Hello,

We run parcel rounds on university and hospital campuses and build our own field equipment. We need a small wheeled delivery robot that finds its way by lidar, and expect to build 60 a year.

It carries 30 kg: parcels for four people, up to 7.5 kg and 190 x 85 x 500 mm each, locked away separately. It should reach 5 km/h and run four hours on 24 V at an average of 160 W, then charge in place within four hours. Empty it should weigh no more than 70 kg. Storage allows 1,150 mm long, 750 wide and 1,150 high, and it must turn round on a 3.6 m path.

It works outdoors, splashproof to IP44, on ramps up to 8 degrees and over 20 mm lips at walking pace. All wheels must stay down with one of them 40 mm high. It must stop within 1 m on dry paving, stop when it touches anything ahead or behind, and be easy to stop by hand from any corner.

Lockers stay locked without power and resist a 250 N pull. An open door must survive 100 N at its edge. With a dead battery, staff must still get parcels out and push the robot away.

We already stock two items it must carry. The lidar is 103 mm across and 72 high, with a 1/4-20 UNC thread and two 4 mm dowel holes 89 mm apart in its base; its beams span 15 degrees up and down, and supports may shade at most 10 degrees of the circle. The two satellite antennas are 153 mm across on 5/8-11 UNC and need at least 500 mm between centres.

Materials and bought parts, without sensors and computer, should stay under 6,000 euros a robot, and all tooling under 25,000. We have a general metal and assembly workshop, and regular suppliers for machining, castings, mouldings, sheet work, plastics, printing, coating and electronics.

Regards,
Field equipment, campus services

# The design

**What a round asks of the machine**

My group estimates add up to about 80 kg empty, above the 70 asked, so I size for 110 kg laden. Each wheel then carries 110 x 9.81 / 4 = 270 N. An 8 degree ramp needs 150 N plus 22 N of rolling drag, or 172 N. For shocks I allow 1.3 kN upward on one front wheel and 1.8 kN of thrust on an axle that meets a 20 mm lip. Both are estimates to be tested.

**Steering without scrubbing**

Four driven, unsteered wheels would be simplest. To turn on the spot they must drag sideways: 0.7 x 1,079 N x 0.246 m / 0.27 m x 0.105 m = 72 N m at the wheels, four times what the ramp needs. Two driven wheels with castors turn easily, but a 100 mm castor needs a push of 1.33 times its load at a 20 mm lip, where a 210 mm wheel needs 0.73.

So the front wheels steer and the rear ones drive through a differential, on 210 x 55 air tyres. At full lock the front wheels stand at about 29 and 22 degrees. With a 492 mm wheelbase the middle of the rear axle runs on a radius of up to 1.1 m, and the bumper's corner sweeps a circle 3.2 m across.

**Keeping four tyres down**

A rigid frame would lift a wheel on a 40 mm step, and four sprung arms mean four sets of pivots. One rocking rear axle does the job. It swings 5.5 degrees each way, which is 541 x tan 5.5° = 52 mm between its wheels. Rubber buffers take over at about 3 degrees, and a steel tongue meets the chassis side at the end.

The transaxle hangs under a 4.76 mm steel channel, on a tube in two sealed spherical plain bearings. Those accept the lean of welded bulkheads, where plain bushes would bind.

**Drive, brake and pushing it home**

The bought transaxle has a 400 W motor and 20:1 gearing. It gives 1.27 x 20 x 0.9 = 23 N m, against 172 N x 0.105 m = 18 N m on the ramp. At 150 rpm the robot does 5.9 km/h. The 2 N m spring brake holds 40 N m at the wheels, or 381 N. A T-handle behind the tail's service cover lifts the brake, and its switch then bars the drive.

**Front axle and steering links**

The wheel's middle stands 55.5 mm outside its kingpin. At a 20 mm lip it is pushed back with 196 N, which makes 10.9 N m about the kingpin. Through the links the servo feels 8.5 N m straight ahead and about 11 at full lock. It is rated at 10 N m, with a 20 N m peak.

The knuckles are milled from C45: at 120 a year a forging die would not pay. They turn in dry polymer bushes on a clamped stainless sleeve, so tightening the kingpin cannot bind them.

**A frame from flat sheet**

Chassis sides of 2.28 mm steel and bulkheads of 3.04 and 4.76 mm are laser-cut with tabs and slots, so they locate each other for welding and need little fixturing. Castings would need patterns for a frame that may still change. The front beam's outer screws stand 12.7 mm from the chassis sides, which take the wheels' thrust almost directly. The 7 kg battery lies low between the axles.

**Four lockers on one side**

One big lid would expose everyone's parcels. Four cells, each 231 x 131 x 560 mm, are riveted from 0.91 and 1.21 mm aluminium behind a 2.28 mm face frame, and hang in a frame of 20 mm slotted profile. Each opening is 218 x 98 mm.

A door is a 4.76 mm 6061 plate that shuts the cell by itself. A painted 3 mm ABS skin is taped on with foam that takes up their different growth. Outside hinges invite a screwdriver, so curved goosenecks turn on a pin behind the shell. A sprung claw locks without power, and a 1 N m gear motor lifts it. A key behind the nose hatch draws all four claws by Bowden cables.

**A skin the tooling budget allows**

An injection mould for one side panel would alone use up the 25,000 euros. Hand-laid glass fibre has cheap moulds but takes hours per body. The four shells and the roof are therefore vacuum-formed ABS, routed and painted. Belts, hatch and covers are flat ABS bent hot; grille, pedestal, sun disc and wheel covers are printed.

ABS 0.94 m long grows 0.94 x 90 x 10⁻⁶ x 40 K = 3.4 mm in the sun. The roof is held at its middle by two snap pins and slides on four sleeved studs.

**Seeing over the antennas**

Side by side on a 600 mm body the antennas would stand at most 447 mm apart, so they stand fore and aft, 620 mm apart. Their domes reach 869 mm. The lidar's beams start at about 965 mm, and the lowest has fallen 83 mm where it passes over a dome's middle, 12 mm clear; on the dome's far slope about 7 mm remain. A lidar set on the roof itself would look into the domes. Two 4.8 mm stays brace the sun disc and shade about 3.5 degrees each, toward the rear.

**Current, cables and stopping**

A 24 V, 30 Ah pack holds 720 Wh; four hours at 160 W take 640. It charges through a 10 A socket in the tail. Four stop buttons on the roof and pressure-sensitive edges on both bumpers feed a safety relay. At a button it stops the motor first, and half a second later opens the contactor and lets the brake fall in; at an edge it stops the robot and bars only that direction. Cables pass the deck in membrane grommets, with slack, not drawn yet, to the rocking axle; most roof cables run over the lockers and down behind the nose.

**Building it and getting back in**

The welded chassis takes the rear axle, front beam and bumpers, then the deck with its electrics. The lockers are riveted storey by storey, lowered into their frame and bolted on with it, followed by roof plate, sensors, nose, tail and roof. Battery, side shells, wheels and covers come last. The side shells drop off after two screws each.

**Check against the brief**

- Payload 30 kg: cells and drive are sized for it; to be tested. Parcel size: met, 190 x 85 through 218 x 98 mm.
- Speed: met by gearing, 5.9 against 5 km/h. Ramp: met, 18 of 23 N m.
- Four hours: met on paper, 720 against 640 Wh; to be tested as the pack ages. Below 89% of its capacity it falls short, so a renewal date or a larger pack has to be settled. Charging: about 3 h at 10 A; to be tested.
- Mass: missed, about 80 kg against 70. To be settled before release: can the buyer accept 80 kg, or is a lighter, dearer frame and body wanted?
- Size: met, 1,026 x 662 x 1,019 mm over bumpers and disc, within 1,150 x 750 x 1,150. Turning: met, 3.2 of 3.6 m.
- One wheel 40 mm high: met, 52 mm.
- 20 mm lip: to be tested. It must be taken rolling: from rest both front wheels need 392 N, and the peak drive gives 381.
- Stop within 1 m: about 0.6 m estimated on the level, since only the rear wheels brake; to be tested. Down an 8 degree ramp: missed, as the slope takes 150 of some 250 N and leaves 1.5 m; speed there must be limited to under 4.8 km/h. If the motor fails to brake, the half second's delay adds 0.8 m, so the relay must then drop the brake at once.
- Stop on touch: missed. Only the bumpers feel a touch, 72 to 102 mm up in front and 56 to 86 behind. An overhanging edge would meet the nose or tail, which have sensors but no contact edge. Before release the model needs contact edges on nose, tail and roof gear too, on the same relay; where they leave the sensors' view clear has to be worked out. A touched edge still leaves about 0.6 m of rolling, so near people the robot must creep, at a speed worked out from the edges' give and tested before release. Stop by hand: met, with four buttons toward the roof's corners.
- IP44: to be tested, and meant for the body above the deck. The chassis below is open, with sealed units.
- Locked without power and key: met, by sprung claws and Bowden cables. Pushing: not shown yet. The brake's handle lies behind a cover with four screws, and how freely the unpowered steering follows a push is to be tested; if the servo's gears hold it, the crank needs a release. 250 N pull and 100 N on an open door: to be tested; I expect that door to bend about 11 mm.
- Antennas: met, 620 mm apart against 500. Lidar: it fits, and the stays shade 7 of 10 degrees. The pedestal's cable hood behind it clears the lowest beam by only about 1 mm and would shade some 15 degrees if it caught it; to be tested, after its rear top edge has been rounded further.
- Cost and tooling: not costed; both must be priced against 6,000 and 25,000 euros before release. Laser-cut sheet, formed and hot-bent ABS and printed trim serve them.

I accept two service penalties: the side shells, antennas, roof and pedestal come off to reach the lidar, and renewing the battery means raising the robot on stands. Lest 80 kg or the pack fall on someone, lifting gear must set the robot on them, and a jack must hold the battery's pan before its screws come out.

design.py (build123d, millimetres) builds the pieces and their assembly, and ends with product, the parts list, where each made piece names the folder of its shop programs. Its other words: bodies: what moves as one, the first standing still; joins: how the copies of a body hold; joints: a tree, each at 0 in the pose drawn; after: joints that move first; holds_by: the pair that keeps a setting, or hand, or load; stops: copies that meet at the end of a range; loops: pins that close a linkage; couples: gears, screws, belts and cables; rolls: how it runs on the floor; springs: their two ends; cables: drawn only; order: each copy with the way it comes from, and how far; show: about six seconds of the product at work; along: threaded on before the wire is fixed; bends: pressed aside as the other moves; carries: the load of its use; yearly: how many are made in a year; spec: the ratings, loads, sizes and flows of such a product; drives: what moves each axis; tools: tool points with their payload; unit: two parts of one bought reducer or screw. Part 1 of 5:

FILE: design.py
"""Four-wheeled parcel robot: steered front wheels, a rocking driven rear axle, four lockers and a roof lidar.

The nose points to -y and the doors are on the +x side, the robot's left. A piece that the robot has once is drawn about the
robot's origin, on the floor midway between the axles; the pieces of a door are drawn about that door's middle height.
"""
import math
from functools import cache

from build123d import *


# ---- Stock
T_LINING, T_THIN, T_LIGHT, T_SHEET, T_PLATE, T_HEAVY = 0.91, 1.21, 1.9, 2.28, 3.04, 4.76  # sheet gauges
WALL, ROOF_WALL = 4, 4.8  # ABS after forming
STRIP_T, COVER_T, GASKET_T, DOOR_TAPE = 2, 3, 6, 1  # ABS seam strips, ABS covers and door skins, foam and bonding tape
BOND = 0.1  # glue line
CLEAR = {3: 3.4, 4: 4.5, 5: 5.5, 6: 6.6, 8: 9}  # ISO 273 clearance holes
CLINCH = {4: (5.4, 7.9, 2), 5: (6.4, 8.7, 2), 6: (8.7, 11, 4)}  # self-clinching nuts: shank, body, height
WASHER = {5: (5.3, 15, 1.2), 6: (6.4, 18, 1.6), 8: (8.4, 16, 1.6)}  # M5 and M6 to ISO 7093, which bridge a profile's slot; M8 to ISO 7089

# ---- Body
HALF_W, HALF_L, END_R, CORNER_R = 300, 472, 800, 135
END_CENTRE = END_R - HALF_L
CORNER_X = HALF_W - CORNER_R
CORNER_Y = math.sqrt((END_R - CORNER_R) ** 2 - CORNER_X ** 2) - END_CENTRE
SILL_Z, SKIRT_Z, SHELL_TOP = 70, 108, 771
SEAM_X, SEAM_Y, SEAM_GAP = 257, 413, 1
SEAM_Z, SEAM_HALF = 490, 275  # the strips behind the seams
SEAM_ANGLE = math.degrees(math.asin((SEAM_Y - CORNER_Y) / CORNER_R))
ARCH_R, FLARE_R, FLARE_SPAN, FLARE = 120, 170, 70, 15
BELT_LOW, BELT_HIGH, BELT_T, TAPE = 343, 427, 1, 0.2
BELT_Z = (BELT_LOW + BELT_HIGH) / 2
BELT_RISE = (-185, -5)  # where the belt's lower edge climbs to its middle
GRILLE_HALF, GRILLE_JOINT, GRILLE_DEPTH, GRILLE_WALL, GRILLE_LAP = 244, 64.5, 9, 2.5, 10
RIB_PITCH, RIB_W, RIB_CROWN = 21.5, 4.5, 4
LAMP_X, LAMP_D, LAMP_RING, LAMP_DEPTH, LAMP_SCREWS = 159, 61, 5, 10, 30
SONAR_X, SONAR_PITCH, SONAR_D, SONAR_LONG, SIDE_SONAR_Y = 107, 25, 19, 15, (-290, -190)
SONAR_SEAT, SONAR_SLEEVE, SLEEVE_Z = 21, (18.3, 21.2), (1 - SONAR_LONG, -1.5)  # a silicone sleeve, stretched on each head, parts it from its seat and seals it
SONAR_EAR_Y, SONAR_EAR_Z, SONAR_EAR_T, SONAR_POST, SONAR_PILOT = 16.5, -18, 3, 7, (2.3, 7.2)  # two screws draw a pair's ears on two posts, which set its depth and aim
HOLDER_Z, HOLDER_PLATE, HOLDER_SAG = -5.3, (52, 42, 2), 0.4  # behind belt and shell; in the tail's curve a holder stands further in by its sag
HATCH_HALF, HATCH_LOW, HATCH_SAG, HATCH_R, PANEL_GAP = 182, 595, 18, 42, 1
NOTCH_W, NOTCH_Z = 10, (667, 750)
BACKING_LAP, BACKING_TOP = 16, 769
WINDOW_W, WINDOW_H, WINDOW_Z, PANE_T, LENS_PITCH = 42, 134, 688, 2, 63
SERVICE_HALF, SERVICE_Z, SERVICE_H, SERVICE_LAP, SERVICE_LEDGE = 115, 375, 170, 16, 20
PANEL_X, PANEL_Z, PANEL_HOLE, RESET_Z, SMALL_HOLE = 168, 335, 22, 470, 16.5  # main switch, charging socket and reset button
TAIL_BELT_Z = (BELT_Z + BELT_HIGH) / 2
ROOF_LOW, ROOF_TOP, ROOF_CHAMFER = 774.4, 803, 45
PLINTH_HALF, PLINTH_TOP, ROOF_OPENING = 120, 818, (126, 166, 8)
PEDESTAL_W, PEDESTAL_R, PEDESTAL_SHOULDER, PEDESTAL_TOP, PEDESTAL_INSET, PRINT_WALL = 202, 26, 910, 928, 14, 3
LIDAR_D, LIDAR_Z, LIDAR_H, LIDAR_BAND = 103, 924, 72, (21, 60)
PEDESTAL_SEAL, PEDESTAL_GAP = (6, 6), 4.2  # the dark foam band under the pedestal: its width and free height, and its height squeezed
LIDAR_SEAL, LIDAR_GAP = 3, 2.1  # foam tape round the lidar, free and squeezed
UPSTAND_H, UPSTAND_LAP, BOSS_H, BOSS_R, BOSS_SLOPE = 6, 9.5, 3.5, 34, 30  # the roof rises to its opening and to the antennas' holes, so that water runs away from them
DISC_D, DISC_H, DISC_LID, DISC_STEP, STAY_XY = 178, 23, 162, 1, 56
ANTENNA_Y, ANTENNA_D, ANTENNA_RIM, ANTENNA_H = 310, 153, 32, 59
ANTENNA_SEAL, ANTENNA_GAP = (32, 48, 5), 3.5  # the dark foam ring under an antenna's foot, and its height squeezed
BUTTON_X, BUTTON_Y, BUTTON_D = 209, 304, 28
DOOR_Z, DOOR_PITCH, DOOR_W, DOOR_H, DOOR_SPLIT, DOOR_GAP, DOOR_R = 600, 132, 293, 128, 6, 5, (26, 10)
DOOR_Y = (DOOR_SPLIT + DOOR_W) / 2
BAR, BAR_WALL, BAR_KINK, BAR_ARM, BAR_ANGLE, BAR_R, BAR_CORNER, BAR_HOLE = 22.225, 1.5, 240, 80, 26, 70, 2.5, 6
BUMPERS = ((-1, 470, 87), (1, 470, 71))  # end of the robot, and y and z of the bar's middle line
EDGE_DEPTH, EDGE_H = 32, 30
C_RAIL_HALF, C_RAIL_DEPTH, C_RAIL_T, C_RAIL_LIP, C_RAIL_RIVET_X, C_RAIL_END, RIVET_HOLE = 12.5, 8, 1.6, 2.4, (-180, -60, 60, 180), 30, 3.2

# ---- Wheels
AXLE_Y, TYRE_R, TYRE_W, TYRE_X = 246, 105, 55, 243
AXLE_Z = TYRE_R
RIM_R, RIM_LIP_R, RIM_FACE, CAP_R, CAP_SEAT = 62, 68, 301, 58, 55.5
HUB_X, HUB_LONG, HUB_D, HUB_FLANGE, WHEEL_PCD, RIM_DISC = 250, 31, 44, (75, 17, 27), 60, 5

UP, DOWN, LEFT, RIGHT, AFT, FORE = (0, 0, 1), (0, 0, -1), (1, 0, 0), (-1, 0, 0), (0, 1, 0), (0, -1, 0)
BOTH = (1, -1)
ON, UNDER = (Align.CENTER, Align.CENTER, Align.MIN), (Align.CENTER, Align.CENTER, Align.MAX)
CUT, KEEP = Mode.SUBTRACT, Mode.INTERSECT
HOME, FLIP, ABOUT = Location(), Rot(180, 0, 0), Rot(0, 0, 180)


# ---- Drawing aids
def at(x, y, z, way=UP):
    """A place whose z axis points the given way."""
    across = LEFT if abs(way[0]) < 1e-6 else Vector(UP).cross(Vector(way))
    return Plane((x, y, z), across, way).location


def behind(places, grip):
    """The places of the nuts for screws that pass through grip."""
    return [p * Pos(0, 0, -grip) * FLIP for p in places]


def moved(places, rise):
    return [p * Pos(0, 0, rise) for p in places]


def polar(radius, degrees, centre=(0, 0)):
    return centre[0] + radius * math.cos(math.radians(degrees)), centre[1] + radius * math.sin(math.radians(degrees))


def block(x, y, z, mode=Mode.ADD):
    """A box between two values on each axis."""
    with Locations((sum(x) / 2, sum(y) / 2, sum(z) / 2)):
        Box(abs(x[1] - x[0]), abs(y[1] - y[0]), abs(z[1] - z[0]), mode=mode)


def pegs(places, d, high, mode=Mode.ADD):
    with Locations(*places):
        Cylinder(d / 2, high, align=ON, mode=mode)


def holes(places, d, depth, above=0):
    with Locations(*moved(places, above)):
        Cylinder(d / 2, depth + above, align=UNDER, mode=CUT)


def outline(points):
    """A polygon; a third number at a corner rounds it."""
    with BuildSketch() as s:
        with BuildLine():
            Polyline(*[p[:2] for p in points], close=True)
        make_face()
        for x, y, r in (p for p in points if len(p) == 3):
            fillet(s.vertices().sort_by_distance((x, y, 0))[0], r)
    face = s.sketch.face()
    return face if face.normal_at().Z > 0 else -face


def bent(points, t, r=None):
    """The section of bent sheet. The points follow one face, and the metal lies to their left."""
    r, p = r or t, [Vector(q) for q in points]
    lefts = [Vector(UP).cross(b - a).normalized() for a, b in zip(p, p[1:])]
    near, far = [points[0]], [tuple(p[0] + lefts[0] * t)[:2]]
    for corner, a, b in zip(p[1:], lefts, lefts[1:]):
        turns_left = a.cross(b).Z > 0
        near.append((corner.X, corner.Y, r + t * turns_left))
        far.append((*tuple(corner + (a + b) * (t / (1 + a.dot(b))))[:2], r + t * (not turns_left)))
    return outline([*near, points[-1], tuple(p[-1] + lefts[-1] * t)[:2], *far[::-1]])


def prism(face, axis, span, mode=Mode.ADD):
    """Extrudes a section along an axis; it is drawn in (y, z), (x, z) or (x, y)."""
    plane = {"x": Plane.YZ.offset(span[0]), "y": Plane.XZ.offset(-span[0]), "z": Plane.XY.offset(span[0])}[axis]
    extrude(plane * face, span[1] - span[0], dir={"x": LEFT, "y": AFT, "z": UP}[axis], mode=mode)


def eased(points):
    """A profile in which a third number at a corner is its chamfer."""
    out = []
    for before, p, after in zip([points[-1], *points], points, [*points[1:], points[0]]):
        toward = lambda q: tuple(Vector(p[:2]) + (Vector(q[:2]) - Vector(p[:2])).normalized() * p[2])[:2]
        out += [toward(before), toward(after)] if len(p) == 3 else [p]
    return out


def turned(profile, mode=Mode.ADD):
    """Revolves a profile of (radius, z) about z."""
    revolve(Plane.XZ * outline(profile), Axis.Z, mode=mode)


def hexagon(flats, span, mode=Mode.ADD):
    extrude(Plane.XY.offset(span[0]) * Face(Wire.make_polygon([polar(flats / math.sqrt(3), 60 * k) for k in range(6)])), span[1] - span[0], mode=mode)


def rounded(w, h, r, centre=(0, 0)):
    return outline([(centre[0] + a * w / 2, centre[1] + b * h / 2, r) for a, b in ((-1, -1), (1, -1), (1, 1), (-1, 1))])


def slot(w, h, centre=(0, 0)):
    with BuildSketch() as s:
        with Locations(centre):
            SlotOverall(max(w, h), min(w, h), rotation=90 * (h > w))
    return s.sketch.face()


def lobes(*circles):
    """The outline of a belt round circles (x, y, r), taken counter-clockwise."""
    ways = []
    for (x0, y0, r0), (x1, y1, r1) in zip(circles, [*circles[1:], circles[0]]):
        ways.append(math.degrees(math.atan2(y1 - y0, x1 - x0) - math.acos((r0 - r1) / math.hypot(x1 - x0, y1 - y0))))
    with BuildSketch() as s:
        with BuildLine():
            for (x, y, r), (u, v, q), arrive, leave in zip(circles, [*circles[1:], circles[0]], [ways[-1], *ways], ways):
                CenterArc((x, y), r, arrive, (leave - arrive) % 360)
                Line(polar(r, leave, (x, y)), polar(q, leave, (u, v)))
        make_face()
    return s.sketch.face()


@cache
def plan(inset=0):
    """The body from above, inset from its skin."""
    blend = math.degrees(math.atan2(CORNER_Y + END_CENTRE, CORNER_X))
    with BuildSketch() as s:
        with BuildLine():
            for k, turn in ((1, 0), (-1, 180)):
                Line((k * (HALF_W - inset), -CORNER_Y), (k * (HALF_W - inset), CORNER_Y))
                CenterArc((k * CORNER_X, k * CORNER_Y), CORNER_R - inset, turn, blend)
                CenterArc((0, -k * END_CENTRE), END_R - inset, turn + blend, 180 - 2 * blend)
                CenterArc((-k * CORNER_X, k * CORNER_Y), CORNER_R - inset, turn + 180 - blend, blend)
        make_face()
    face = s.sketch.face()
    return face if face.normal_at().Z > 0 else -face


def band(inset, t, span, mode=Mode.ADD):
    """An upright wall that follows the body."""
    prism(plan(inset) - plan(inset + t), "z", span, mode)


def on_end(end, x, z, inset=0):
    """A place on the nose (-1) or the tail (1), facing out."""
    way = Vector(x, end * math.sqrt(END_R ** 2 - x ** 2), 0) / END_R
    return at(*(Vector(0, -end * END_CENTRE, z) + way * (END_R - inset)), tuple(way))


def corner_ray(sx, sy, angle):
    """Two points on a line square to the skin at one of the body's corners, inside and outside."""
    return [(sx * x, sy * y) for x, y in (polar(r, angle, (CORNER_X, CORNER_Y)) for r in (CORNER_R - 30, CORNER_R + 30))]


def curved(face, end, inset, t=WALL):
    """A panel bent to the nose or tail, with edges square to its faces; face is its outline in (x, z)."""
    arc = Edge.make_three_point_arc(*[on_end(end, x, 0, inset).position for x in (-250, 0, 250)])
    skin = (Face.extrude(arc, (0, 0, ROOF_TOP)) & Solid.extrude((Plane.XZ * face).face(), (0, end * END_R, 0))).face()
    return Solid.thicken(skin, -t if skin.normal_at().Y * end > 0 else t)


# ---- Shells
def flank_x(y, z):
    """The side's skin: flat, round the corners, and flared about the wheel arches."""
    past = max(abs(y) - CORNER_Y, 0)
    flat = CORNER_X + math.sqrt(CORNER_R ** 2 - past ** 2)
    t = min(max((FLARE_R - math.hypot(abs(y) - AXLE_Y, max(z - AXLE_Z, 0))) / FLARE_SPAN, 0), 1)
    return flat + (HALF_W + FLARE - flat) * t * t * (3 - 2 * t)


def flank_face(inset, half=430):
    def point(y, z):
        out = Vector(1, flank_x(y - 0.5, z) - flank_x(y + 0.5, z), flank_x(y, z - 0.5) - flank_x(y, z + 0.5))
        return Vector(flank_x(y, z), y, z) - out.normalized() * inset
    rows = [[point(y, z) for y in range(-half, half + 1, 10)] for z in (*range(50, 320, 12), *range(330, 820, 40))]
    return Face.make_surface_from_array_of_points(rows, tol=0.04)


@cache
def flank(inset):
    """All that lies behind the left side's skin."""
    return Solid.extrude(flank_face(inset), (-150, 0, 0))


def side_outline():
    """The side shell in (y, z), with its two arches."""
    edge = SEAM_Y - SEAM_GAP / 2
    with BuildSketch() as s:
        Polygon((-edge, SKIRT_Z), (-AXLE_Y, SKIRT_Z), (-AXLE_Y, SILL_Z), (AXLE_Y, SILL_Z), (AXLE_Y, SKIRT_Z), (edge, SKIRT_Z), (edge, SHELL_TOP), (-edge, SHELL_TOP), align=None)
        with Locations(*[(k * AXLE_Y, AXLE_Z - ARCH_R) for k in BOTH]):
            SlotCenterToCenter(2 * ARCH_R, 2 * ARCH_R, rotation=90, mode=CUT)
        fillet([v for v in s.vertices() if v.Y < SKIRT_Z + 1 and v.Y != AXLE_Z and abs(v.Y - AXLE_Z) > 1 and abs(v.X) < edge - 1], 8)
    return s.sketch.face()


def door_opening():
    return rounded(2 * (DOOR_W + DOOR_GAP) + DOOR_SPLIT, DOOR_PITCH + DOOR_H + 2 * DOOR_GAP, DOOR_R[0] + DOOR_GAP, (0, DOOR_Z))


def heads(places):
    """The two heads of each ultrasonic pair."""
    return [p * Pos(k * SONAR_PITCH / 2, 0, 0) for p in places for k in BOTH]


SIDE_SONARS = {k: [at(k * (HALF_W + TAPE + BELT_T), y, BELT_Z, (k, 0, 0)) for y in SIDE_SONAR_Y] for k in BOTH}
NOSE_SONARS = [on_end(-1, x, BELT_Z) * Rot(0, 0, 90) for x in (0, SONAR_X, -SONAR_X)]
TAIL_SONARS = [on_end(1, k * PANEL_X, TAIL_BELT_Z, HOLDER_SAG - TAPE - BELT_T) for k in BOTH]
SONAR_EARS = [at(0, k * SONAR_EAR_Y, SONAR_EAR_Z, DOWN) for k in BOTH]
LAMPS = [on_end(-1, k * LAMP_X, BELT_Z) for k in BOTH]
LAMP_BOLTS = [p * Pos(0, k * LAMP_SCREWS / 2, -LAMP_DEPTH - GRILLE_WALL) * FLIP for p in LAMPS for k in BOTH]
PANEL_FITTINGS = [on_end(1, k * PANEL_X, PANEL_Z) for k in BOTH]
SWITCH_KEY, SWITCH_NOTCH, SWITCH_STUDS = Pos(0, PANEL_HOLE / 2 + 0.4), 3.3, [Pos(k * 12, 0, -54) for k in BOTH]
RESET = on_end(1, PANEL_X, RESET_Z)
OVERRIDE, TETHER = (on_end(-1, k * 90, 650, WALL + BOND) for k in BOTH)  # behind the hatch
OVERRIDE_FLATS, OVERRIDE_LONG = 14, 48
SERVICE_BOLTS = [on_end(1, i * (SERVICE_HALF - 12), SERVICE_Z + k * (SERVICE_H / 2 - 12)) for i in BOTH for k in BOTH]
MAGNETS = [on_end(-1, k * 140, z, COVER_T) for k in BOTH for z in (640, 724)]


@cache
def side_shell():
    with BuildPart() as p:
        prism(side_outline(), "x", (SEAM_X, HALF_W + 25))
        add(flank(0), mode=KEEP)
        add(flank(WALL), mode=CUT)
        holes(heads(SIDE_SONARS[1]), SONAR_SEAT, 10)
    return p.part


def make_left_shell():
    blank = side_shell()
    with BuildPart() as p:
        add(blank)
        prism(door_opening(), "x", (HALF_W - 10, HALF_W + 10), CUT)
    return p.part


def make_right_shell():
    blank = side_shell()
    with BuildPart() as p:
        add(mirror(blank, Plane.YZ, mode=Mode.PRIVATE))
    return p.part


def hatch_outline(grow=0, top=SHELL_TOP):
    half, low = HATCH_HALF + grow, HATCH_LOW - grow
    with BuildSketch() as s:
        with BuildLine():
            ThreePointArc((-half, low + HATCH_SAG), (0, low), (half, low + HATCH_SAG))
            Polyline((half, low + HATCH_SAG), (half, top), (-half, top), (-half, low + HATCH_SAG))
        make_face()
        fillet([v for v in s.vertices() if v.Y < top - 1], HATCH_R + grow)
    return s.sketch.face()


def nose_openings():
    return hatch_outline(PANEL_GAP, SHELL_TOP + 20), rounded(2 * GRILLE_HALF, BELT_HIGH - BELT_LOW, 5, (0, BELT_Z))


def service_outline(grow=0):
    return rounded(2 * (SERVICE_HALF + grow), SERVICE_H + 2 * grow, max(12 + grow, 4), (0, SERVICE_Z))


def end_shell(end):
    band(0, WALL, (SKIRT_Z, SHELL_TOP))
    block((-HALF_W, HALF_W), (end * (SEAM_Y + SEAM_GAP / 2), end * END_R), (0, ROOF_TOP), KEEP)


def make_nose_shell():
    with BuildPart() as p:
        end_shell(-1)
        for opening in nose_openings():
            prism(opening, "y", (-END_R, 0), CUT)
    return p.part


def make_tail_shell():
    with BuildPart() as p:
        end_shell(1)
        prism(service_outline(PANEL_GAP), "y", (0, END_R), CUT)
        holes(heads(TAIL_SONARS), SONAR_SEAT, 10)
        holes(PANEL_FITTINGS, PANEL_HOLE + 0.5, 10, 2)
        holes([PANEL_FITTINGS[0] * SWITCH_KEY], SWITCH_NOTCH, 10, 2)  # keeps the main switch from turning
        holes([RESET], SMALL_HOLE, 10, 2)
    return p.part


def make_hatch():
    with BuildSketch() as s:
        add(hatch_outline())
        with Locations(*[(k * HATCH_HALF, sum(NOTCH_Z) / 2) for k in BOTH]):
            RectangleRounded(2 * NOTCH_W, NOTCH_Z[1] - NOTCH_Z[0], 4, mode=CUT)  # finger notches
        add(slot(WINDOW_W, WINDOW_H, (0, WINDOW_Z)), mode=CUT)
    with BuildPart() as p:
        add(curved(s.sketch, -1, 0, COVER_T))
    return p.part


def double_d(d, flats):
    return (Face(Wire.make_circle(d / 2)) & Face.make_rect(flats, 2 * d)).face()


def make_hatch_backing():  # the weather wall behind the hatch; it carries the pane and the lockers' key override
    lock_hole = Solid.extrude(OVERRIDE * Pos(0, 0, 2) * double_d(SMALL_HOLE, OVERRIDE_FLATS + 0.4), Plane(OVERRIDE).z_dir * -10)
    with BuildPart() as p:
        add(curved(hatch_outline(BACKING_LAP, BACKING_TOP) - slot(WINDOW_W - 8, WINDOW_H - 8, (0, WINDOW_Z)), -1, WALL + BOND))
        holes(MAGNETS, 12.3, 7, 1)
        holes([TETHER], 4, 6, 1)
        add(lock_hole, mode=CUT)
    return p.part


def make_override_lock():  # its key draws four Bowden cables, one to each latch's hand release
    barrel = double_d(16, OVERRIDE_FLATS)
    with BuildPart() as p:
        prism(barrel, "z", (-20, 0))
        pegs([HOME], 21, 0.9)
        pegs([Pos(0, 0, -OVERRIDE_LONG)], 13.5, OVERRIDE_LONG - 20)
        block((-1, 1), (-4, 4), (-12, 1), CUT)  # keyway
    return p.part


def make_camera_pane():
    with BuildPart() as p:
        prism(slot(WINDOW_W - 1, WINDOW_H - 1), "z", (0, PANE_T))
    return p.part


def make_service_cover():
    with BuildPart() as p:
        add(curved(service_outline(), 1, 0, COVER_T))
        holes(SERVICE_BOLTS, CLEAR[4], 6, 1)
    return p.part


def make_service_frame():
    with BuildPart() as p:
        add(curved(service_outline(SERVICE_LAP) - service_outline(-SERVICE_LEDGE), 1, WALL + BOND))
        holes(SERVICE_BOLTS, 5, 10)
    return p.part


def make_service_seal():  # 1.5 mm foam tape inside the screws, squeezed to the height of the inserts' heads
    with BuildPart() as p:
        add(curved(service_outline(5 - SERVICE_LEDGE) - service_outline(-SERVICE_LEDGE), 1, WALL + BOND - 1.5, 1.5))
    return p.part


def make_service_insert():  # the cover is screwed down on its head
    head = WALL + BOND - COVER_T
    with BuildPart() as p:
        turned([(2, -WALL), (2.52, -WALL), (2.52, 0), (4, 0), (4, head), (2, head)])
    return p.part


def make_seam_strip():  # laps behind the joint of two shells
    with BuildPart() as p:
        band(WALL + 2 * BOND, STRIP_T, (-SEAM_HALF, SEAM_HALF))
        prism(outline([*corner_ray(1, 1, SEAM_ANGLE - 7), *corner_ray(1, 1, SEAM_ANGLE + 6)[::-1]]), "z", (-SEAM_HALF, SEAM_HALF), KEEP)
    return p.part


def side_belt():
    a, b = BELT_RISE
    band(-TAPE - BELT_T, BELT_T, (BELT_LOW, BELT_HIGH))
    prism(outline([*corner_ray(1, -1, SEAM_ANGLE - 0.3), (END_R, 0), *corner_ray(1, 1, SEAM_ANGLE - 0.3)[::-1]]), "z", (0, ROOF_TOP), KEEP)
    prism(outline([(a - 50, 0), (END_R, 0), (END_R, BELT_Z), (b, BELT_Z, 250), (a, BELT_LOW, 250), (a - 50, BELT_LOW)]), "x", (0, END_R), CUT)
    holes(heads(SIDE_SONARS[1]), SONAR_D + 0.6, 5, 1)


def make_left_belt():
    with BuildPart() as p:
        side_belt()
    return p.part


def make_right_belt():
    with BuildPart() as p:
        side_belt()
        mirror(p.part, Plane.YZ, mode=Mode.REPLACE)
    return p.part


def make_belt_tab():
    """The belt between the seam and the grille."""
    reach = math.degrees(math.acos((GRILLE_HALF - CORNER_X) / CORNER_R))
    with BuildPart() as p:
        band(-TAPE - BELT_T, BELT_T, (BELT_LOW - BELT_Z, BELT_HIGH - BELT_Z))
        prism(outline([*corner_ray(1, -1, SEAM_ANGLE + 0.4), *corner_ray(1, -1, reach)[::-1]]), "z", (-BELT_Z, BELT_Z), KEEP)
    return p.part


def make_tail_belt():  # from the seam to the service cover; drawn about its middle height
    half = BELT_HIGH - TAIL_BELT_Z
    inner = [tuple(on_end(1, SERVICE_HALF + PANEL_GAP + 0.5, 0, inset).position)[:2] for inset in (-30, 30)]
    with BuildPart() as p:
        band(-TAPE - BELT_T, BELT_T, (-half, half))
        prism(outline([*corner_ray(1, 1, SEAM_ANGLE + 0.4), (HALF_W, HALF_L + 30), *inner]), "z", (-half, half), KEEP)
        holes([Pos(0, 0, -TAIL_BELT_Z) * head for head in heads(TAIL_SONARS[:1])], SONAR_D + 0.6, 5, 1)
    return p.part


def make_cover_belt():
    with BuildPart() as p:
        add(curved(rounded(2 * SERVICE_HALF - 1, BELT_HIGH - BELT_Z, 1, (0, TAIL_BELT_Z)), 1, -TAPE - BELT_T, BELT_T))
    return p.part


def nose_y(x):
    """The nose's skin."""
    blend = CORNER_X * END_R / (END_R - CORNER_R)
    return END_CENTRE - math.sqrt(END_R ** 2 - x ** 2) if abs(x) < blend else -CORNER_Y - math.sqrt(CORNER_R ** 2 - (abs(x) - CORNER_X) ** 2)


def rib_outline(front):
    """A crowned rib of the grille, in (y, z)."""
    with BuildSketch() as s:
        with BuildLine():
            ThreePointArc((front + RIB_CROWN, BELT_LOW), (front, BELT_Z), (front + RIB_CROWN, BELT_HIGH))
            Polyline((front + RIB_CROWN, BELT_HIGH), (0, BELT_HIGH), (0, BELT_LOW), (front + RIB_CROWN, BELT_LOW))
        make_face()
    return s.sketch.face()


def sonar_mount(places, seat_top, post_top):
    """Seats for the sleeves and posts for the screws of ultrasonic pairs."""
    ears, low = [p * ear for p in places for ear in SONAR_EARS], SLEEVE_Z[0] + 0.5
    pegs(moved(heads(places), low), SONAR_SEAT + 4.6, seat_top - low)
    pegs([ear * FLIP for ear in ears], SONAR_POST, post_top - SONAR_EAR_Z)
    holes(heads(places), SONAR_SEAT, SONAR_LONG, 1)
    holes(ears, *SONAR_PILOT)


@cache
def grille():
    """The whole ribbed belt: a tray that lies in the nose's opening, with a flange behind it."""
    half, high, back = GRILLE_HALF - 0.3, BELT_HIGH - BELT_LOW - 0.6, GRILLE_DEPTH + GRILLE_WALL
    span = (BELT_Z - high / 2, BELT_Z + high / 2)
    with BuildPart() as room:
        band(-1, GRILLE_DEPTH + 1, span)
        prism(rounded(2 * (half - GRILLE_WALL), high - 2 * GRILLE_WALL + 2, 4, (0, BELT_Z)), "y", (-END_R, 0), KEEP)
        for x in ((k + 0.5) * RIB_PITCH for k in range(-11, 11)):
            prism(rib_outline(nose_y(abs(x) + RIB_W / 2) + 0.1), "x", (x - RIB_W / 2, x + RIB_W / 2), CUT)
    with BuildPart() as flange:
        band(WALL + BOND, 3, (span[0] - GRILLE_LAP, span[1] + GRILLE_LAP))
        block((-half + 8, half - 8), (-END_R, 0), (0, ROOF_TOP), KEEP)
    with BuildPart() as p:
        band(0, back, span)
        prism(rounded(2 * half, high, 5, (0, BELT_Z)), "y", (-END_R, 0), KEEP)
        add(flange.part)
        add(room.part, mode=CUT)
        sonar_mount(NOSE_SONARS, -1, -GRILLE_DEPTH - 1)
        pegs(moved(LAMPS, -LAMP_DEPTH - GRILLE_WALL), LAMP_D + 6, LAMP_DEPTH)
        holes(LAMPS, LAMP_D + 0.6, LAMP_DEPTH, 3)
        holes(LAMPS, 10, 20)
        holes(LAMP_BOLTS, CLEAR[3], 5)
    return p.part


def make_grille_middle():  # printed in three lengths
    whole = grille()
    with BuildPart() as p:
        add(whole)
        block((-GRILLE_JOINT + 0.1, GRILLE_JOINT - 0.1), (-END_R, 0), (0, ROOF_TOP), KEEP)
    return p.part


def make_grille_end():
    whole = grille()
    with BuildPart() as p:
        add(whole)
        block((GRILLE_JOINT + 0.1, HALF_W), (-END_R, 0), (0, ROOF_TOP), KEEP)
    return p.part


def make_ring_lamp():
    with BuildPart() as p:
        holes_at = [Pos(0, k * LAMP_SCREWS / 2, -LAMP_DEPTH) * FLIP for k in BOTH]
        turned([(0, -LAMP_DEPTH - 6), (4, -LAMP_DEPTH - 6), (4, -LAMP_DEPTH), (LAMP_D / 2, -LAMP_DEPTH), (LAMP_D / 2, -3), (LAMP_D / 2 - LAMP_RING, -3), (LAMP_D / 2 - LAMP_RING, 0), (0, 0.8)])
        holes(holes_at, 3, 7)
    return p.part


def make_lamp_ring():
    with BuildPart() as p:
        turned([(LAMP_D / 2 - LAMP_RING, -3), (LAMP_D / 2, -3), (LAMP_D / 2, 1.2, 1.5), (LAMP_D / 2 - LAMP_RING, 1.2, 1)])
    return p.part


def make_sonar():
    """Ultrasonic sender and receiver on one housing."""
    with BuildPart() as p:
        block((-24, 24), (-12, 12), (-SONAR_LONG - 12, -SONAR_LONG + 1))
        pegs(moved(heads([HOME]), -SONAR_LONG), SONAR_D - 0.1, SONAR_LONG + 0.5)
        holes(heads([HOME]), SONAR_D - 7, 2.5, 1)
        block((-5, 5), (-3, 3), (-SONAR_LONG - 18, -SONAR_LONG - 12))  # socket
        prism(slot(SONAR_POST, 2 * SONAR_EAR_Y + SONAR_POST), "z", (SONAR_EAR_Z - SONAR_EAR_T, SONAR_EAR_Z))
        holes(SONAR_EARS, 3.2, 0, SONAR_EAR_T)
    return p.part


def make_sensor_holder():  # bonded behind a shell
    w, h, t = HOLDER_PLATE
    with BuildPart() as p:
        prism(rounded(w, h, 10), "z", (HOLDER_Z - t, HOLDER_Z))
        sonar_mount([HOME], HOLDER_Z, HOLDER_Z)
    return p.part


# ---- Roof
@cache
def roof_form(wall):
    """The roof as a solid, wall inside its skin; it runs on below the trim line."""
    slope, below = math.atan2(ROOF_TOP - ROOF_LOW, ROOF_CHAMFER), 6
    inset, (w, long, r) = wall * math.tan(math.radians(22.5)), ROOF_OPENING
    half, lap, boss = PLINTH_HALF - inset, UPSTAND_LAP - inset, Face(Wire.make_circle(BOSS_R - wall * math.tan(math.radians(BOSS_SLOPE / 2))))
    steps = [(rounded(2 * half, 2 * half, half - PEDESTAL_W / 2 + PEDESTAL_R), ROOF_TOP, PLINTH_TOP - ROOF_TOP, 45),
             (rounded(w + 2 * lap, long + 2 * lap, r + lap), PLINTH_TOP, UPSTAND_H, 45), *((Pos(0, k * ANTENNA_Y) * boss, ROOF_TOP, BOSS_H, BOSS_SLOPE) for k in BOTH)]
    with BuildPart() as p:
        extrude(Pos(0, 0, ROOF_LOW - below) * plan(wall / math.sin(slope) - below / math.tan(slope)), ROOF_TOP - ROOF_LOW + below - wall, taper=90 - math.degrees(slope))
        fillet(p.edges().group_by(Axis.Z)[-1], 11 - wall)
        for foot, z, high, angle in steps:  # plinth, upstand and the antennas' bosses
            extrude(Pos(0, 0, z - wall) * foot, high, taper=90 - angle)
            for rise, blend in ((high, 10 - wall), (0, 5 + wall)):
                level = Pos(0, 0, z - wall + rise) * foot
                fillet([e for e in p.edges() if level.distance_to(e @ 0.3) < 0.01], blend)
    return p.part


BOSS_TOP = ROOF_TOP + BOSS_H
ANTENNAS = [at(0, k * ANTENNA_Y, BOSS_TOP) for k in (-1, 1)]
BUTTONS = [at(i * BUTTON_X, k * BUTTON_Y, ROOF_TOP) for i, k in ((1, -1), (1, 1), (-1, 1), (-1, -1))]
STALK_HOLE = 28  # the roof grows in the sun, and slides between each stalk's collar and its foam ring
ROOF_STUDS = [Pos(i * 180, k * 375, ROOF_TOP - ROOF_WALL) for i in BOTH for k in BOTH]
ROOF_PINS = [Pos(i * 232, 0, ROOF_TOP - ROOF_WALL) for i in BOTH]
REST_D, REST_WALL, REST_OUTER, REST_INNER = 20, 2, (56, 272.5), ((50, 133), (133, 0))  # tubes bonded under the roof; they stand and slide on the roof plate
REST_XY = sorted({(i * x, k * y) for x, y in (REST_OUTER, *REST_INNER) for i in BOTH for k in BOTH})
STUD_HOLE, STUD_SLEEVE, PIN_GROMMET_HOLE = 11, (5.3, 7, 2.6), 12  # the sleeves are longer than the roof plate is thick, so the studs slide 2 each way
STUD_HEAD, STUD_LONG = 1.2, 40
STAYS = [at(k * STAY_XY, STAY_XY, PEDESTAL_TOP) for k in BOTH]
DOWEL_D, DOWEL_LONG, LIDAR_DOWELS = 4, 6, [at(0, k * 44.5, LIDAR_Z) for k in BOTH]
POST_HALF = (51, 76)  # lidar post
LIDAR_TAP, LIDAR_PIN_DEPTH, LIDAR_WASHER = 7.1, 5.5, (6.7, 12.7, 1.6)
OUTLET_D, OUTLET_Y, OUTLET_Z, HOOD_Y, HOOD_WALL = 11, 58, 10.5, 85, 2.5  # the lidar's cable leaves its base to the rear, under a hood
HOOD_HALF, HOOD_TOP = OUTLET_D / 2 + 2, LIDAR_Z + OUTLET_Z + OUTLET_D / 2 + 1
PEDESTAL_BOLTS = [at(i * 88, k * 70, PLINTH_TOP - ROOF_WALL, DOWN) for i in BOTH for k in BOTH]
PEDESTAL_BOSS, PEDESTAL_PILOT, PEDESTAL_HOLE = (10, 24), (3.5, 14), 5  # the pedestal is screwed down on four bosses, which set its foam's squeeze


def make_roof():
    skin, room = roof_form(0), roof_form(ROOF_WALL)
    with BuildPart() as p:
        add(skin)
        add(room, mode=CUT)
        split(bisect_by=Plane.XY.offset(ROOF_LOW))
        prism(rounded(*ROOF_OPENING), "z", (ROOF_TOP, PEDESTAL_TOP), CUT)
        holes(ANTENNAS, STALK_HOLE, 10)
        holes(BUTTONS, SMALL_HOLE, 10)
        holes(PEDESTAL_BOLTS, PEDESTAL_HOLE, ROOF_WALL)
    return p.part


def make_roof_rest():
    with BuildPart() as p:
        pegs([HOME], REST_D, REST_LONG)
        pegs([HOME], REST_D - 2 * REST_WALL, REST_LONG, CUT)
    return p.part


def make_roof_seal():  # 5 mm foam tape, squeezed by the shells to 3.4
    with BuildPart() as p:
        band(0.6, 6, (ROOF_LOW - 5, ROOF_LOW))
    return p.part


def make_roof_stud():  # its upper nut is set to a gauge before the roof goes on, and fixes the seal's squeeze
    with BuildPart() as p:
        turned(eased([(0, -STUD_HEAD - STUD_LONG), (2.5, -STUD_HEAD - STUD_LONG, 0.6), (2.5, -STUD_HEAD), (10, -STUD_HEAD), (10, 0), (0, 0)]))
    return p.part


def make_roof_pin():  # it snaps into a grommet of the roof plate
    seat = ROOF_PLATE_TOP + 2 - ROOF_TOP + ROOF_WALL
    barb = seat - T_SHEET - 4
    with BuildPart() as p:
        turned([(0, barb - 6), (2.5, barb - 6), (4.7, barb - 2), (4.7, barb - 0.7), (4, barb), (4, seat), (5.5, seat), (5.5, -STUD_HEAD), (10, -STUD_HEAD), (10, 0), (0, 0)])
    return p.part


def make_lidar_seal():  # round the base, with a flap round the cable's outlet
    r, top = LIDAR_D / 2, PEDESTAL_TOP - LIDAR_Z
    with BuildPart() as p:
        pegs([Pos(0, 0, 1)], 2 * (r + LIDAR_SEAL), top - 1)
        block((-HOOD_HALF - HOOD_WALL, HOOD_HALF + HOOD_WALL), (0, r + LIDAR_SEAL), (1, HOOD_TOP + HOOD_WALL - LIDAR_Z))
        pegs([HOME], 2 * (r + LIDAR_SEAL), LIDAR_H, KEEP)
        pegs([HOME], LIDAR_D, LIDAR_H, CUT)
        pegs([at(0, 0, OUTLET_Z, AFT)], OUTLET_D, OUTLET_Y, CUT)
    return p.part


def make_pedestal_seal():
    outside, inside = (rounded(PEDESTAL_W - 2 * inset, PEDESTAL_W - 2 * inset, PEDESTAL_R - inset) for inset in (0.3, 0.3 + PEDESTAL_SEAL[0]))
    with BuildPart() as p:
        prism(outside - inside, "z", (PLINTH_TOP, PLINTH_TOP + PEDESTAL_SEAL[1]))
    return p.part


def make_pedestal():
    with BuildPart() as p:
        for wall, mode in ((0, Mode.ADD), (PRINT_WALL, CUT)):
            w, r, inset = PEDESTAL_W - 2 * wall, PEDESTAL_R - wall, PEDESTAL_INSET - wall * 0.55
            shoulder, top = PEDESTAL_SHOULDER - wall * 0.35, PEDESTAL_TOP - wall
            with BuildPart(mode=mode):
                prism(rounded(w, w, r), "z", (PLINTH_TOP + PEDESTAL_GAP, shoulder))
                extrude(Pos(0, 0, shoulder) * rounded(w, w, r), top - shoulder, taper=math.degrees(math.atan2(inset, top - shoulder)))
            if not wall:
                fillet([e for e in p.edges() if abs(e.center().Z - PEDESTAL_TOP) < 0.01 or abs(e.center().Z - PEDESTAL_SHOULDER) < 0.01], 4)
        for wall, low, mode in ((HOOD_WALL, PEDESTAL_TOP - 1, Mode.ADD), (0, PEDESTAL_TOP - 2 * PRINT_WALL, CUT)):  # hood over the lidar's cable
            y, z = HOOD_Y - HOOD_WALL + wall, HOOD_TOP + wall
            prism(outline([(0, low), (y, low), (y, z, 10 + wall), (0, z)]), "x", (-HOOD_HALF - wall, HOOD_HALF + wall), mode)
        holes([at(0, 0, PEDESTAL_TOP)], LIDAR_D + 2 * LIDAR_GAP, 10, 20)
        holes(STAYS, CLEAR[3], 5)
        feet = moved(PEDESTAL_BOLTS, -ROOF_WALL)
        pegs([foot * FLIP for foot in feet], *PEDESTAL_BOSS)
        for x, y, z in (foot.position for foot in feet):  # webs to the side walls, above the foam
            block((x, math.copysign(PEDESTAL_W - PRINT_WALL, x) / 2), (y - PRINT_WALL, y + PRINT_WALL), (z + PEDESTAL_SEAL[1] + 1, z + PEDESTAL_BOSS[1]))
        holes(feet, *PEDESTAL_PILOT)
    return p.part


def make_disc():
    """Sun shade over the lidar; z = 0 is its underside."""
    r, lid, collar = DISC_D / 2, DISC_LID / 2, LIDAR_D / 2 + 0.4
    with BuildPart() as p:
        turned([(0, DISC_H - PRINT_WALL), (r - PRINT_WALL, DISC_H - PRINT_WALL, 3), (r - PRINT_WALL, 0), (r, 0, 1.5), (r, DISC_H - DISC_STEP, 4), (lid + DISC_STEP, DISC_H - DISC_STEP), (lid, DISC_H), (0, DISC_H)])
        turned([(38, 0), (41, 0), (41, DISC_H - 1), (38, DISC_H - 1)])  # stands on the lidar
        turned([(collar + 1, -8), (collar + PRINT_WALL, -8), (collar + PRINT_WALL, DISC_H - 1), (collar, DISC_H - 1), (collar, -7)])  # passes a knock to the lidar's cap
        pegs([Pos(k * STAY_XY, STAY_XY) for k in BOTH], 10, DISC_H - 2)
        holes([at(k * STAY_XY, STAY_XY, 0, DOWN) for k in BOTH], 4, 8)
    return p.part


STAY_LONG = LIDAR_Z + LIDAR_H - PEDESTAL_TOP


def make_stay():
    with BuildPart() as p:
        pegs([HOME], 4.8, STAY_LONG)
        pegs([Pos(0, 0, STAY_LONG)], 3, 5)
        holes([FLIP], 3, 10)
    return p.part


def make_lidar():
    """Base, spindle and cap; the base has the 1/4-20 UNC camera thread and two dowel holes."""
    r, (low, high) = LIDAR_D / 2, LIDAR_BAND
    with BuildPart() as p:
        turned([(0, 0), (r, 0, 1), (r, low), (5, low), (5, high), (r, high), (r, LIDAR_H, 2), (0, LIDAR_H)])
        pegs([at(0, r - 5, OUTLET_Z, AFT)], OUTLET_D, OUTLET_Y - r + 5)  # cable outlet
        holes([FLIP], 6.35, LIDAR_TAP)
        pegs(moved(LIDAR_DOWELS, -LIDAR_Z), DOWEL_D + 0.05, LIDAR_PIN_DEPTH, CUT)
    return p.part


def make_lidar_window():
    with BuildPart() as p:
        turned([(LIDAR_D / 2 - 2.5, LIDAR_BAND[0]), (LIDAR_D / 2 - 0.3, LIDAR_BAND[0]), (LIDAR_D / 2 - 0.3, LIDAR_BAND[1]), (LIDAR_D / 2 - 2.5, LIDAR_BAND[1])])
    return p.part


def make_lidar_rotor():
    low, high = LIDAR_BAND[0] + 0.2, LIDAR_BAND[1] - 0.2
    with BuildPart() as p:
        turned([(5.05, low), (44, low), (44, high), (5.05, high)])
        block((-50, 50), (-50, -30), (low + 4, high), CUT)
        pegs([at(k * 14, -30, (low + high) / 2 + 2, FORE) for k in BOTH], 24, 4)  # sending and receiving lens
    return p.part


def make_antenna():
    """Survey antenna on the 5/8-11 UNC thread."""
    r = ANTENNA_D / 2
    with BuildPart() as p:
        with BuildSketch(Plane.XZ):
            with BuildLine():
                Polyline((0, ANTENNA_H), (0, 0), (28, 0), (37, 15), (r - 5, ANTENNA_RIM - 6))
                ThreePointArc((r - 5, ANTENNA_RIM - 6), (r, ANTENNA_RIM), (r - 4, ANTENNA_RIM + 6))
                Spline((r - 4, ANTENNA_RIM + 6), (0, ANTENNA_H), tangents=((-1, 0.65), (-1, 0)))
            make_face()
        revolve(axis=Axis.Z)
        turned([(r - 1.5, ANTENNA_RIM - 1.5), (r + 1, ANTENNA_RIM - 1.5), (r + 1, ANTENNA_RIM - 0.5), (r - 1.5, ANTENNA_RIM - 0.5)], CUT)  # seam between dome and dish
        holes([FLIP], 15.875, 18)
    return p.part


def make_stop_button():
    """Body of a 16 mm mushroom stop button; z = 0 is the panel's face."""
    with BuildPart() as p:
        turned([(0, -26), (6.5, -26), (6.5, -16), (8, -16), (8, 0), (10, 0), (10, 9, 1), (0, 9)])
    return p.part


def make_button_head():
    with BuildPart() as p:
        turned([(0, 9), (7, 9), (7, 12), (BUTTON_D / 2, 12, 1), (BUTTON_D / 2, 24, 4), (0, 26)])
    return p.part


def make_door_skin():
    w, h, (large, small) = DOOR_W / 2, DOOR_H / 2, DOOR_R
    with BuildPart() as p:
        prism(outline([(-w, -h, small), (w, -h, small), (w, h, large), (-w, h, small)]), "x", (-COVER_T / 2, COVER_T / 2))
    return p.part


# ---- Wheels: z is the axle, and z = 0 the robot's middle plane
WHEELS = [at(0, j * AXLE_Y, AXLE_Z, (i, 0, 0)) for j in (-1, 1) for i in BOTH]
RIM_SEAT = HUB_X + HUB_FLANGE[2]
WHEEL_BOLTS = [Pos(*polar(WHEEL_PCD / 2, 45 + 90 * k), RIM_SEAT + RIM_DISC) for k in range(4)]
SNAP_Z, VALVE_R = RIM_FACE - 15, 45


def make_tyre():
    """Filled to 2 bar; the tyres are the robot's ride springs."""
    inner, outer = TYRE_X, TYRE_X + TYRE_W
    with BuildPart() as p:
        turned([(RIM_R, inner + 3), (RIM_LIP_R, inner + 3), (RIM_LIP_R + 8, inner, 12), (TYRE_R, inner, 17), (TYRE_R, outer, 17), (RIM_LIP_R + 8, outer, 12), (RIM_LIP_R, outer - 3), (RIM_R, outer - 3)])
        turned([(RIM_R - 1, inner + 8), (RIM_LIP_R, inner + 8), (RIM_LIP_R + 9, inner + 4, 8), (TYRE_R - 6, inner + 4, 13), (TYRE_R - 6, outer - 4, 13), (RIM_LIP_R + 9, outer - 4, 8),
                (RIM_LIP_R, outer - 8), (RIM_R - 1, outer - 8)], CUT)  # air
        for k in (-1, 0, 1):  # tread grooves
            z = (inner + outer) / 2 + 8 * k
            turned([(TYRE_R - 2, z - 1), (TYRE_R + 1, z - 1), (TYRE_R + 1, z + 1), (TYRE_R - 2, z + 1)], CUT)
    return p.part


def make_rim():
    inner, outer, disc = TYRE_X + 3, TYRE_X + TYRE_W - 3, RIM_SEAT + RIM_DISC
    with BuildPart() as p:
        turned([(HUB_D / 2 + 0.1, RIM_SEAT + 0.5), (HUB_D / 2 + 0.6, RIM_SEAT), (RIM_R - 3, RIM_SEAT), (RIM_R - 3, inner - 2), (RIM_LIP_R - 1, inner - 2), (RIM_LIP_R - 1, inner), (RIM_R, inner), (RIM_R, outer), (RIM_LIP_R, outer),
                (RIM_LIP_R, outer + 2.5), (CAP_R + 1, RIM_FACE), (CAP_SEAT + 0.8, RIM_FACE), (CAP_SEAT, RIM_FACE - 0.8), (CAP_SEAT, SNAP_Z + 0.1), (RIM_R - 4, SNAP_Z + 0.1), (RIM_R - 4, disc), (HUB_D / 2 + 0.1, disc)])
        holes(WHEEL_BOLTS, CLEAR[6], RIM_DISC)
        pegs([Pos(VALVE_R, 0, RIM_SEAT - 9)], 7.6, 28)  # angled valve, behind the cover
        pegs([at(VALVE_R, 0, RIM_SEAT - 5, LEFT)], 6, RIM_R - VALVE_R - 1)
    return p.part


def make_wheel_cover():
    r = CAP_SEAT - 0.2
    with BuildPart() as p:
        turned([(r - 5, RIM_FACE + 0.5), (r - 2, RIM_FACE - 3), (r - 1.5, SNAP_Z - 3), (r - 0.4, SNAP_Z - 3), (r + 0.7, SNAP_Z - 0.9), (r + 0.7, SNAP_Z - 0.4), (r, SNAP_Z + 0.3), (r, RIM_FACE + 0.5)])  # snap arms with 45 degree return ramps
        prism(outline([q for k in range(4) for q in (polar(7, 90 * k - 45), polar(70, 90 * k - 11), polar(70, 90 * k + 11))]), "z", (0, 2 * RIM_FACE), KEEP)
        with BuildSketch(Plane.XZ):
            with BuildLine():
                Polyline((0, RIM_FACE + 4), (0, RIM_FACE + 2), (r - 4, RIM_FACE), (CAP_R, RIM_FACE), (CAP_R, RIM_FACE + 1), (CAP_R - 1.5, RIM_FACE + 2.2))
                TangentArc((0, RIM_FACE + 4), (CAP_R - 1.5, RIM_FACE + 2.2), tangent=(1, 0))
            make_face()
        revolve(axis=Axis.Z)
    return p.part


# ---- Bumpers: drawn as the rear one, about the middle of the bar
BUMPER_PLACES = [Pos(0, end * y, z) * (HOME if end > 0 else ABOUT) for end, y, z in BUMPERS]
BAR_TIP, BAR_HEADING = polar(BAR_ARM, -BAR_ANGLE, (BAR_KINK, 0)), polar(1, -BAR_ANGLE)
BAR_ENDS = [p * at(k * BAR_TIP[0], BAR_TIP[1], 0, (k * BAR_HEADING[0], BAR_HEADING[1], 0)) for p in BUMPER_PLACES for k in BOTH]

RAIL_FACE = BAR / 2 + C_RAIL_T
ARM_RIVET = Vector(polar(RAIL_FACE, 90 - BAR_ANGLE, polar(BAR_ARM - C_RAIL_END, -BAR_ANGLE, (BAR_KINK, 0))))
C_RAIL_HOLES = [*(at(x, RAIL_FACE, 0, AFT) for x in C_RAIL_RIVET_X), *(at(k * ARM_RIVET.X, ARM_RIVET.Y, 0, (-k * BAR_HEADING[1], BAR_HEADING[0], 0)) for k in BOTH)]
C_RAIL_RIVETS = [p * h for p in BUMPER_PLACES for h in C_RAIL_HOLES]


def along_bumper(section):
    start, heading = (-BAR_TIP[0], BAR_TIP[1]), Vector(polar(1, BAR_ANGLE))
    with BuildLine(mode=Mode.PRIVATE) as path:
        FilletPolyline(start, (-BAR_KINK, 0), (BAR_KINK, 0), BAR_TIP, radius=BAR_R)
    sweep(Plane(start, Vector(UP).cross(heading), heading) * section, Wire(path.edges()))


def make_bumper_bar():
    with BuildPart() as p:
        along_bumper(rounded(BAR, BAR, BAR_CORNER) - rounded(BAR - 2 * BAR_WALL, BAR - 2 * BAR_WALL, BAR_CORNER - BAR_WALL))
        holes([at(0, BAR, 0, AFT)], BAR_HOLE, 2 * BAR)  # for the edge's cable
        holes(C_RAIL_HOLES, RIVET_HOLE, C_RAIL_T + BAR_WALL + 1)
    return p.part


def make_tube_plug():
    shank = BAR - 2 * BAR_WALL + 0.04
    with BuildPart() as p:
        prism(rounded(shank, shank, BAR_CORNER - BAR_WALL + 0.02), "z", (-12, 0))
        prism(rounded(BAR, BAR, BAR_CORNER), "z", (0, 3))
        fillet(p.edges().group_by(Axis.Z)[-1], 2)
    return p.part


def make_cable_bush():
    with BuildPart() as p:
        turned([(2.2, -BAR), (BAR_HOLE / 2 + 0.02, -BAR), (BAR_HOLE / 2 + 0.02, 0), (4.5, 0), (4.5, 1), (2.2, 1)])
    return p.part


def symmetric(half):
    """An outline from its upper half."""
    return outline([*half, *[(u, -v, *r) for u, v, *r in half[::-1]]])


def make_edge_rail():
    a, b, h, t = BAR / 2, BAR / 2 + C_RAIL_DEPTH, C_RAIL_HALF, C_RAIL_T
    with BuildPart() as p:
        along_bumper(symmetric([(a, h), (b, h), (b, h - t - C_RAIL_LIP), (b - t, h - t - C_RAIL_LIP), (b - t, h - t), (a + t, h - t)]))
        holes(C_RAIL_HOLES, RIVET_HOLE, 2 * t)
        holes([at(0, RAIL_FACE, 0, AFT)], BAR_HOLE, 2 * t)
    return p.part


def make_safety_edge():  # its two barbed feet clip behind the rail's lips
    b, tip, h = BAR / 2 + C_RAIL_DEPTH, BAR / 2 + EDGE_DEPTH, EDGE_H / 2
    neck = C_RAIL_HALF - C_RAIL_T - C_RAIL_LIP - 0.1
    with BuildPart() as p:
        along_bumper(symmetric([(b, 3.5), (RAIL_FACE + 0.5, 3.5), (RAIL_FACE + 0.5, neck - 1), (b - C_RAIL_T - 1, neck + 1.5), (b - C_RAIL_T, neck + 1.5), (b - C_RAIL_T, neck), (b, neck), (b, h), (tip, h, 11)]))
    return p.part


# ---- Chassis
SIDE_X, SIDE_ENDS, FLANGE = 150, (-405, 415), 26
INNER_X = SIDE_X - T_SHEET
DECK_Z, PAN_Z, PLATE_INSET, DECK_INSET = 260, 76, 14, 11
DECK_TOP, PAN_TOP = DECK_Z + T_SHEET, PAN_Z + T_SHEET
BULKHEAD_TOP, TAB_W, TAB_Z, TAB_PLAY = 254, 30, 205, 0.24
BEAM_FACE = -276
PIVOT_Z, PIVOT_FACES, PIVOT_PCD, PIVOT_TUBE, HOUSING_D, HOUSING_PILOT, HOUSING_T = 190, (150, 388), 75, (28.575, 19.05), 88, 54, 8
BRIDGE_Z, CHANNEL_HALF, PIVOT_FLANGE, CRADLE_Z, AXLE_SWING = 218, 36, 28, 152, 5.5
CRADLE_TOP = CRADLE_Z + T_HEAVY
AXLE_SLOT_TOP = PIVOT_Z + SIDE_X * math.tan(math.radians(AXLE_SWING)) - (PIVOT_Z - CRADLE_TOP) / math.cos(math.radians(AXLE_SWING))  # a tongue of the cradle meets it at full swing
PIVOT_BULKHEADS = [Pos(0, y + k * T_HEAVY / 2, 0) for y, k in zip(PIVOT_FACES, BOTH)]
POST_X, POST_Y, PROFILE = 250, 355, 20
OUTRIGGER_HALF, STRUT_Z, STRUT_H, STRUT_TAB, SILL_Y = 22, 230, 24, 12, 40
PAN_HALF, WING_HALF, BATTERY = 88, 76, (220, 168, 170)
BUMPER_HOLES, BUMPER_RISE = (81, 106), 32

DECK_BOLTS = [at(i * (SIDE_X - 17), y, DECK_TOP) for i in BOTH for y in (-350, -110, 110, 350)]
PAN_BOLTS = [at(i * (SIDE_X + 16), k * 55, PAN_Z, DOWN) for i in BOTH for k in BOTH]
BUMPER_BOLTS = [at(i * (SIDE_X + T_HEAVY), end * (y - back), z + BUMPER_RISE, (i, 0, 0)) for i in BOTH for end, y, z in BUMPERS for back in BUMPER_HOLES]
BEAM_BOLT_X = (40, 135)  # the outer screws stand close to the chassis sides, which take the front wheels' thrust
BEAM_BOLTS = [at(x, BEAM_FACE - T_PLATE, AXLE_Z, FORE) for x in sorted(k * x for x in BEAM_BOLT_X for k in BOTH)]
SERVO_BRACKET_BOLTS = [at(k * 38, BEAM_FACE - T_PLATE, 173, FORE) for k in BOTH]
HOUSINGS = [at(0, y, PIVOT_Z, way) for y, way in zip(PIVOT_FACES, (FORE, AFT))]
HOUSING_HOLES = [Pos(*polar(PIVOT_PCD / 2, 45 + 90 * k), HOUSING_T) for k in range(4)]
HOUSING_BOLTS = [p * h for p in HOUSINGS for h in HOUSING_HOLES]
OUTRIGGERS = [Pos(i * POST_X, k * POST_Y, DECK_Z) * (HOME if i > 0 else ABOUT) for i in BOTH for k in BOTH]
STRUTS = [Pos(0, end * POST_Y + leg * (OUTRIGGER_HALF - T_SHEET / 2), STRUT_Z) for end, leg in ((-1, -1), (-1, 1), (1, -1))]  # the rear bulkhead backs the fourth leg
SILL_ARMS = [Pos(0, k * SILL_Y, 0) * turn for turn in (HOME, ABOUT) for k in BOTH]
